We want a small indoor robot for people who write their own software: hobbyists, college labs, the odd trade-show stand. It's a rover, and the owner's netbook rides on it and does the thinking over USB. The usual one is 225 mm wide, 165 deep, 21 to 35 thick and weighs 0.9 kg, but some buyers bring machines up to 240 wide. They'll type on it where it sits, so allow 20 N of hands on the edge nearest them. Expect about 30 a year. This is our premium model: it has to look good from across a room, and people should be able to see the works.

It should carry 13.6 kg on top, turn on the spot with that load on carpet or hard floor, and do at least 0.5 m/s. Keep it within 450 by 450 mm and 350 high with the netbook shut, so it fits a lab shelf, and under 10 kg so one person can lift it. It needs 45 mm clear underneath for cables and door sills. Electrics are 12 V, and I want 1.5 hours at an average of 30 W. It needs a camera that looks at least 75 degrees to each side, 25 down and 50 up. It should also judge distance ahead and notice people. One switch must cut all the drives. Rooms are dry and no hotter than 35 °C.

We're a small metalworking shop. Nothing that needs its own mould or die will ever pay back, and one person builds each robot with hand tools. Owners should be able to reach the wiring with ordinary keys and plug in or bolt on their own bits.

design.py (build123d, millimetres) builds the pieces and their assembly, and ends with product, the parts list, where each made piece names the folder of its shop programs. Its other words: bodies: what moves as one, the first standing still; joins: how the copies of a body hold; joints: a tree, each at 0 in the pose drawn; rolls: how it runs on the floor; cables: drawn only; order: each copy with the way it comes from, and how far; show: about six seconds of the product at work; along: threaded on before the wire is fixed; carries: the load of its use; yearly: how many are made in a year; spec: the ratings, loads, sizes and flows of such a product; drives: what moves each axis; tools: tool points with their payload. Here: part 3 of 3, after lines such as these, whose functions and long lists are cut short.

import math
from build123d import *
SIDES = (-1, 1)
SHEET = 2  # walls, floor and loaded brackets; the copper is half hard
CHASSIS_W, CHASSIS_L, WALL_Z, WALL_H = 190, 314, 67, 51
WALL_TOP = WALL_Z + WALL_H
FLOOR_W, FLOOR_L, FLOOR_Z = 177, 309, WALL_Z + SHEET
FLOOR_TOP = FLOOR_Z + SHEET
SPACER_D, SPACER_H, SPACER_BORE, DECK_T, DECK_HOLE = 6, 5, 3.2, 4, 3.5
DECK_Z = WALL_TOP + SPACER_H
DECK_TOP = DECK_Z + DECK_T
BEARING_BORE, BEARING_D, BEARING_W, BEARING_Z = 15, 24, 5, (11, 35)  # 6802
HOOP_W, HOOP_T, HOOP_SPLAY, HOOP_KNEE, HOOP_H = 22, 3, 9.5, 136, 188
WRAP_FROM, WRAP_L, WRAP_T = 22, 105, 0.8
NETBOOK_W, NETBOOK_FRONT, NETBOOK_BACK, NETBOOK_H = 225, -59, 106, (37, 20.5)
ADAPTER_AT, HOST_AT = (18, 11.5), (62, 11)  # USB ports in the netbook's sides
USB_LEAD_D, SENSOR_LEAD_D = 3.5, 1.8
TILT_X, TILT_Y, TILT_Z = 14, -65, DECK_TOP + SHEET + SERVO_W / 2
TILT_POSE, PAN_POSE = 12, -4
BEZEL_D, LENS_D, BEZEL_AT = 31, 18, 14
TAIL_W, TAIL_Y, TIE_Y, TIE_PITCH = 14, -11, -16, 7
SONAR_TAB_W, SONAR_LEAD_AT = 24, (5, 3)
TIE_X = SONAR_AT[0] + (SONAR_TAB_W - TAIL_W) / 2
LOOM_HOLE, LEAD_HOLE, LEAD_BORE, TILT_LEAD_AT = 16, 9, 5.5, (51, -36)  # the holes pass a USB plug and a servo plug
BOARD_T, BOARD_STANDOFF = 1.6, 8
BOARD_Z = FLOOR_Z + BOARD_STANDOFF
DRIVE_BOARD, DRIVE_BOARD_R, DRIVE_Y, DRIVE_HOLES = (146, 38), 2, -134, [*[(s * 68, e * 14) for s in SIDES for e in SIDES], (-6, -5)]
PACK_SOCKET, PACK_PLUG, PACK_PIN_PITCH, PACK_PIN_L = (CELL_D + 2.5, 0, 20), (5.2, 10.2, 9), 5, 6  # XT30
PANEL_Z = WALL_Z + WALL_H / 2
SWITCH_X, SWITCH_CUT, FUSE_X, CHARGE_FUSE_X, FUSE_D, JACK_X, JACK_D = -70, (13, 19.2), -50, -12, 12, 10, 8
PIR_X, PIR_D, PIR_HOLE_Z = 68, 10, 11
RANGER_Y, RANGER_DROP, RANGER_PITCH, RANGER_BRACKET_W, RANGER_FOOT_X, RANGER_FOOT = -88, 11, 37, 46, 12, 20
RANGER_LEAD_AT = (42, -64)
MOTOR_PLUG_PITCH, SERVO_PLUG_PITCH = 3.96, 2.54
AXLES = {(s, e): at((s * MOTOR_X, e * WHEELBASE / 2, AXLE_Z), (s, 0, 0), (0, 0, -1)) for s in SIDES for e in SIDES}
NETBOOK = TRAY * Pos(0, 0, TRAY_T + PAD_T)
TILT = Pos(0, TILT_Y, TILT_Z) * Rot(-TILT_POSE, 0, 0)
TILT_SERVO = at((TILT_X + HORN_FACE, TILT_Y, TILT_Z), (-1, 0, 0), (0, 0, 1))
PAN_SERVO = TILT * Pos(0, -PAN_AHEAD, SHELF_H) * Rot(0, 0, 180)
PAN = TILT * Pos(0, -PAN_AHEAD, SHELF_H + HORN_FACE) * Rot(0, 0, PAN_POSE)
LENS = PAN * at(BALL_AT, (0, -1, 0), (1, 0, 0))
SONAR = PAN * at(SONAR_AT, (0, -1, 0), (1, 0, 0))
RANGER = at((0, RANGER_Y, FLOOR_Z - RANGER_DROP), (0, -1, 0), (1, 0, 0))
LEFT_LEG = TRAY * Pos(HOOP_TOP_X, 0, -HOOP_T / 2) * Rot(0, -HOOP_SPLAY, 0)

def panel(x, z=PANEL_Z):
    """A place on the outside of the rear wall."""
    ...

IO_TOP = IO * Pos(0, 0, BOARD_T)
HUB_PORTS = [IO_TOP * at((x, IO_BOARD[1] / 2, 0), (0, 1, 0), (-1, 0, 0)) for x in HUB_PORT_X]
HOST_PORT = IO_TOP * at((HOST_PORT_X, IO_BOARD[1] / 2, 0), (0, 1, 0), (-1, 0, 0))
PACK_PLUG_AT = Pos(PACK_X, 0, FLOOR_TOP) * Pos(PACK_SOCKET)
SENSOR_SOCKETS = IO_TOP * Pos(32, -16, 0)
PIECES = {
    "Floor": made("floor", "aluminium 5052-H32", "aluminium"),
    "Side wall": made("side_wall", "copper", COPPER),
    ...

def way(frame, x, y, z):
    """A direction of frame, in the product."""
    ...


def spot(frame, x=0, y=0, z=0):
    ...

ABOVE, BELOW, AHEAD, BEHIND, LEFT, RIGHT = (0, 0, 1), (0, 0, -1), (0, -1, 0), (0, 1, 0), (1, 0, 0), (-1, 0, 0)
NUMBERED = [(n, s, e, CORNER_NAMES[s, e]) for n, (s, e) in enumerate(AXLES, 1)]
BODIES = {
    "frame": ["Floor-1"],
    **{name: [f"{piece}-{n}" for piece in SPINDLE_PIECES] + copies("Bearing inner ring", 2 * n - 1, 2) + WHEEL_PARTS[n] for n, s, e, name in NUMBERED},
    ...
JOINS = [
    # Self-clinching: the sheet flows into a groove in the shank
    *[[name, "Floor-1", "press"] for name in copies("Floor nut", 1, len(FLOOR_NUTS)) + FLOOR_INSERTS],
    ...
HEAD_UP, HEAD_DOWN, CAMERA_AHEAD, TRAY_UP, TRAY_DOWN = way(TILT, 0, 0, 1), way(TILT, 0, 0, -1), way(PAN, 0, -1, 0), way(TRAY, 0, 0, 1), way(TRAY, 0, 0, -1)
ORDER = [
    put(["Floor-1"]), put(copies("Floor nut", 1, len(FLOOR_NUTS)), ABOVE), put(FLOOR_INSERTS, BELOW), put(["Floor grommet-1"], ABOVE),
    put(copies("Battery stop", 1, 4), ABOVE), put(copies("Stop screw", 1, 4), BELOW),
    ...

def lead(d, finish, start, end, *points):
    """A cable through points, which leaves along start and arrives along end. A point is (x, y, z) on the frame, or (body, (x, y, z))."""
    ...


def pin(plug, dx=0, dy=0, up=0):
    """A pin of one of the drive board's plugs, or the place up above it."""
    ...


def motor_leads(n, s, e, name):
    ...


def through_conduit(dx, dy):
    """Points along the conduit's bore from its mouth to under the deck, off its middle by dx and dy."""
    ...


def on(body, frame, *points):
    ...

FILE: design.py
def servo_wires(k, finish):
    """Core k of the pan servo's and of the tilt servo's flat lead."""
    u, (x, y) = 1.2 * k, TILT_LEAD_AT
    return [lead(1.1, finish, way(TILT, 0, -1, 0), BELOW, *on("shelf", PAN_SERVO, (u, 11.5, 7), (u - 2, 19, 6), (-10, 23 + u, 0)), (18 + u, -97, 156), (15 - u, -87, 164), *through_conduit(-1.5 + 0.6 * k, -0.5 + k),
                 (66 + u, -71, 112.5), (60 + u, -20, 114), (58 + u, 14, 114), (47, 26 + u, 114), (36 - u, 14, 114), (32 - u, -60, 115), (28 - u, -108, 115), (12 - u, -138, 109), pin("pan", k * SERVO_PLUG_PITCH, 0, 17), pin("pan", k * SERVO_PLUG_PITCH)),
            lead(1.1, finish, BEHIND, BELOW, spot(TILT_SERVO, u, 11.5, 7), (48, -44 + u, 137 + u), (x, y + u, DECK_TOP), (x, y + u, DECK_Z - 2),
                 (x + u, -24, 108), (50 + u, 22, 105), (38, 34 + u, 105), (26 - u, 22, 106), (23 - u, -60, 113), (22 - u, -108, 115), (19 - u, -138, 109), pin("tilt", k * SERVO_PLUG_PITCH, 0, 17), pin("tilt", k * SERVO_PLUG_PITCH))]


RED, BLACK_WIRE, RIBBON = "red plastic", "black rubber", "#c8541e plastic"
SERVO_WIRES = {-1: BLACK_WIRE, 0: RED, 1: "#d8a020 plastic"}  # ground, 5 V, pulse
REAR = CHASSIS_L / 2
PACK_MINUS, PACK_PLUS = ([spot(PACK_PLUG_AT, 0, e * PACK_PIN_PITCH / 2, z) for z in (-PACK_PIN_L, 0, PACK_PLUG[2])] for e in SIDES)
SOCKET = [spot(SENSOR_SOCKETS, x, y, 6) for x, y in ((-5.75, 9.75), (-5.75, -3.25), (5.75, -3.25))]
OUTSIDE_LEG = HOOP_T / 2 + USB_LEAD_D / 2 + 0.25

#   12 V, 12.5 A slow fuse: battery, fuse holder, main switch, the drive board's battery plug, by 1.5 mm2 leads; the switch stops every drive.
#     A bridge for each side feeds its two gearmotors (2.6 A rated), each by a red and a black 0.5 mm2 lead from a 10 A plug, and brakes by shorting them.
#     Each motor has a shunt of its own: a comparator chops the bridge when either passes 3.5 A, and the controller reads all four currents.
#     The controller shuts a side off when a motor has stood at the limit for 2 s or has averaged over 2.6 A for a minute, and stops all when commands cease for 0.5 s.
#     A 15 V suppressor diode on the drive board takes what the motors feed back while the battery is cut off.
#   12 V, 1.1 A resettable fuse on the drive board: the interface board and its hub (0.5 A).
#   12 V, 2 A quick fuse, behind the main fuse and ahead of the switch: the charge socket, for a charger of 1.5 A at most. A short or a reversed plug blows it.
#   5 V, 2 A, from the drive board's converter: its controller, and the tilt and pan servos (0.8 A each at stall) by three-core leads.
#   5 V, from the interface board: sonar, infrared ranger and motion sensor on analogue inputs by three-core leads; the webcam by USB.
#   USB: netbook to hub down the left leg, hub to the drive board's controller, hub to webcam. The netbook runs on its own battery.
# The head's four leads each lie in a loop of 280 or more under the deck, so that it lifts by DECK_LIFT with them plugged in.
CABLES = [
    lead(2.4, RED, ABOVE, BEHIND, *PACK_PLUS, (-21.5, 12, 113), (-21, 40, 115), (-24, 78, 115), (-34, 108, 119), (-46, 118, 103), (FUSE_X, REAR - 27, PANEL_Z + 3)),
    lead(2.4, RED, AHEAD, BEHIND, (FUSE_X, REAR - 27, PANEL_Z - 3), (-56, 118, PANEL_Z - 3.5), (-68, 120, PANEL_Z - 4), (SWITCH_X, REAR - 20, PANEL_Z - 4)),
    lead(2.4, RED, AHEAD, BELOW, (SWITCH_X, REAR - 20, PANEL_Z + 4), (-68, 124, 103), (-58, 108, 116), (-34, 80, 119), (-18, 52, 118), (-18, -40, 118), (-21, -112, 116), (-21.5, -138, 110), pin("battery", -2.5, 0, 18), pin("battery", -2.5)),
    lead(2.4, BLACK_WIRE, ABOVE, BELOW, *PACK_MINUS, (-21, -12, 113), (-16, -44, 114.5), (-15, -112, 115), (-16.5, -138, 110), pin("battery", 2.5, 0, 18), pin("battery", 2.5)),
    lead(2.4, RED, AHEAD, BEHIND, (FUSE_X + 1, REAR - 27, PANEL_Z - 3), (-41, 119, 88), (-19, 120, 88), (CHARGE_FUSE_X, REAR - 27, PANEL_Z - 3)),
    lead(1.4, RED, AHEAD, BEHIND, (CHARGE_FUSE_X, REAR - 27, PANEL_Z + 3), (-1, 121, PANEL_Z + 3), (JACK_X, 132, PANEL_Z + 2), (JACK_X, REAR - 13, PANEL_Z + 2)),
    lead(1.4, BLACK_WIRE, AHEAD, BELOW, (JACK_X, REAR - 13, PANEL_Z - 2), (14, 128, 95), (8, 118, 113), (-11, 92, 120), (-12, 30, 119), (-17, 4, 112), PACK_MINUS[-1]),
    *[cable for wheel in NUMBERED for cable in motor_leads(*wheel)],
    *[lead(1.4, finish, ABOVE, BELOW, pin("hub", k * 1.25), pin("hub", k * 1.25, 0, 14), (30 + k, -124, 108), (42 + k, -95, 114.5), (56 + k, -62, 105), (74, -44 + k, 100), spot(IO_TOP, -38 + k * 2.5, -35, 10)) for k, finish in zip(SIDES, (RED, BLACK_WIRE))],
    lead(USB_LEAD_D, BLACK_WIRE, LEFT, LEFT, *on("frame", NETBOOK, (NETBOOK_W / 2 + 14, *HOST_AT), (151, 84, -2), (145, 77, -27), (80, 18, -11)),
         *on("frame", LEFT_LEG, (OUTSIDE_LEG + 0.5, 4, -WRAP_FROM + 9)),
         *on("frame", LEFT_LEG, (OUTSIDE_LEG, 0, -WRAP_FROM), (OUTSIDE_LEG, 0, -WRAP_FROM - WRAP_L / 2), (OUTSIDE_LEG, 0, -WRAP_FROM - WRAP_L)),
         (99, 28, 121), (91, 51, WALL_TOP + 2.5), (74, 62, WALL_TOP + 2.5), (40, 63, 117), (12, 56, 113), (-18, 54, 114), (-24, 52, 95), spot(HOST_PORT, 0, 5.5, 14)),
    lead(3, BLACK_WIRE, RIGHT, LEFT, spot(HUB_PORTS[0], 0, 12.4, 14), (-22, -57, 96), (-29, -76, 112), (-42, -100, 115), (-50, -119, 102), (-38, DRIVE_Y + 9, BOARD_Z + 8), (-19, DRIVE_Y + 9, BOARD_Z + 7)),
    lead(2.5, BLACK_WIRE, way(PAN, 0, 1, -0.2), LEFT, *on("camera", PAN, (-18, -1, 10), (-18, 16, 6), (-27, 32, -2)), *on("shelf", TILT, (-18, 44, 51), (-2, 44, 51), (10, 20, 48)), (14, -65, 172), *through_conduit(0, 2),
         (69, -70, 110.5), (67, -20, 117), (66, 28, 118), (48, 46, 118), (30, 28, 118), (25, -14, 117), (7, -33, 112), (-16, -34, 112), (-20, -34, 99), spot(HUB_PORTS[1], 0, 12.4, 14)),
    lead(SENSOR_LEAD_D, BLACK_WIRE, way(PAN, 0, 1, 0), BELOW, *on("camera", SONAR, (*SONAR_LEAD_AT, 0), (*SONAR_LEAD_AT, -9)), *on("camera", PAN, (TIE_X + 0.5, -26, 4), (TIE_X, TIE_Y, -1), (49, -4, 3), (38, 9, 8), (22, 17, 6)),
         *on("shelf", TILT, (6, 14, 50), (4, 28, 42), (14, 22, 32)), (17, -70, 168), *through_conduit(1.6, -1),
         (72, -72, 111), (72, 0, 111), (70, 40, 112), (52, 54, 111), (24, 50, 108), (14, 12, 104), (27, -12, 101), (43, 2, 100), (50, 19, 98), SOCKET[0]),
    *[wire for k, finish in SERVO_WIRES.items() for wire in servo_wires(k, finish)],
    lead(SENSOR_LEAD_D, RIBBON, LEFT, BELOW, spot(RANGER, 14.75, 5, 4), (28, RANGER_Y - 2, 63), (41, -76, 59), (*RANGER_LEAD_AT, FLOOR_Z - 2), (*RANGER_LEAD_AT, FLOOR_TOP + 10), (44, -52, 96), (56, -10, 97), (63, 18, 97), SOCKET[1]),
    lead(SENSOR_LEAD_D, RIBBON, AHEAD, BELOW, spot(panel(PIR_X), 0, 0, -SHEET - SPACER_H - BOARD_T - 7), (65, 126, 100), (58, 108, 114), (57, 82, 113), (63, 48, 100), SOCKET[2]),
]

product = {
    "name": "Netbook rover",
    "yearly": 30,
    "pieces": PIECES,
    "bodies": BODIES,
    "joins": JOINS,
    "joints": [
        *[{"name": f"{name} wheel", "type": "hinge", "on": "frame", "moves": name, "at": spot(AXLES[s, e], 0, 0, BEARING_Z[1]), "axis": LEFT} for n, s, e, name in NUMBERED],
        {"name": "tilt", "type": "hinge", "on": "frame", "moves": "shelf", "at": (TILT_X, TILT_Y, TILT_Z), "axis": RIGHT, "range": [-30 - TILT_POSE, 60 - TILT_POSE]},
        {"name": "pan", "type": "hinge", "on": "shelf", "moves": "camera", "at": spot(PAN), "axis": HEAD_UP, "range": [-90 - PAN_POSE, 90 - PAN_POSE]},
    ],
    "drives": [  # a wheel's peak is what its limit of 3.5 A gives; a servo's is its stall torque
        *[{"joint": f"{name} wheel", "by": [f"Gearmotor-{n}", f"Motor shaft-{n}"], "rated": 2.4, "peak": 3.3, "speed": 420, "brake": False} for n, s, e, name in NUMBERED],
        *[{"joint": joint, "by": [f"Servo-{n}", f"Servo output-{n}"], "rated": 0.13, "peak": 0.4, "speed": 300, "brake": False} for n, joint in ((1, "tilt"), (2, "pan"))],
    ],
    "rolls": {"along": AHEAD, "wheels": [[f"{name} wheel", f"Tyre-{n}"] for n, s, e, name in NUMBERED]},
    "tools": [{"on": "Lens-1", "at": spot(LENS, 0, 0, BEZEL_AT), "payload_kg": 0}, {"on": "Deck-1", "at": (0, 20, DECK_TOP), "payload_kg": 13.6}],
    "carries": [{"on": ["Deck-1"], "newtons": 133}],
    "cables": CABLES,
    "order": ORDER,
    "show": [
        {"move": {"tilt": -TILT_POSE, "pan": 70}, "seconds": 0.8},
        {"move": {"pan": -70}, "seconds": 1.1},
        {"move": {"pan": -PAN_POSE, "tilt": -35}, "seconds": 0.7},
        {"move": {"roll": 450, "tilt": 0}, "seconds": 1.5},
        {"move": {"tilt": 40, "pan": -30}, "seconds": 0.7},
        {"move": {"roll": 0, "tilt": 0, "pan": 0}, "seconds": 1.5},
    ],
    "spec": {"grams": 7800, "volts": 12, "watts": 30, "run_hours": 1.5},
}
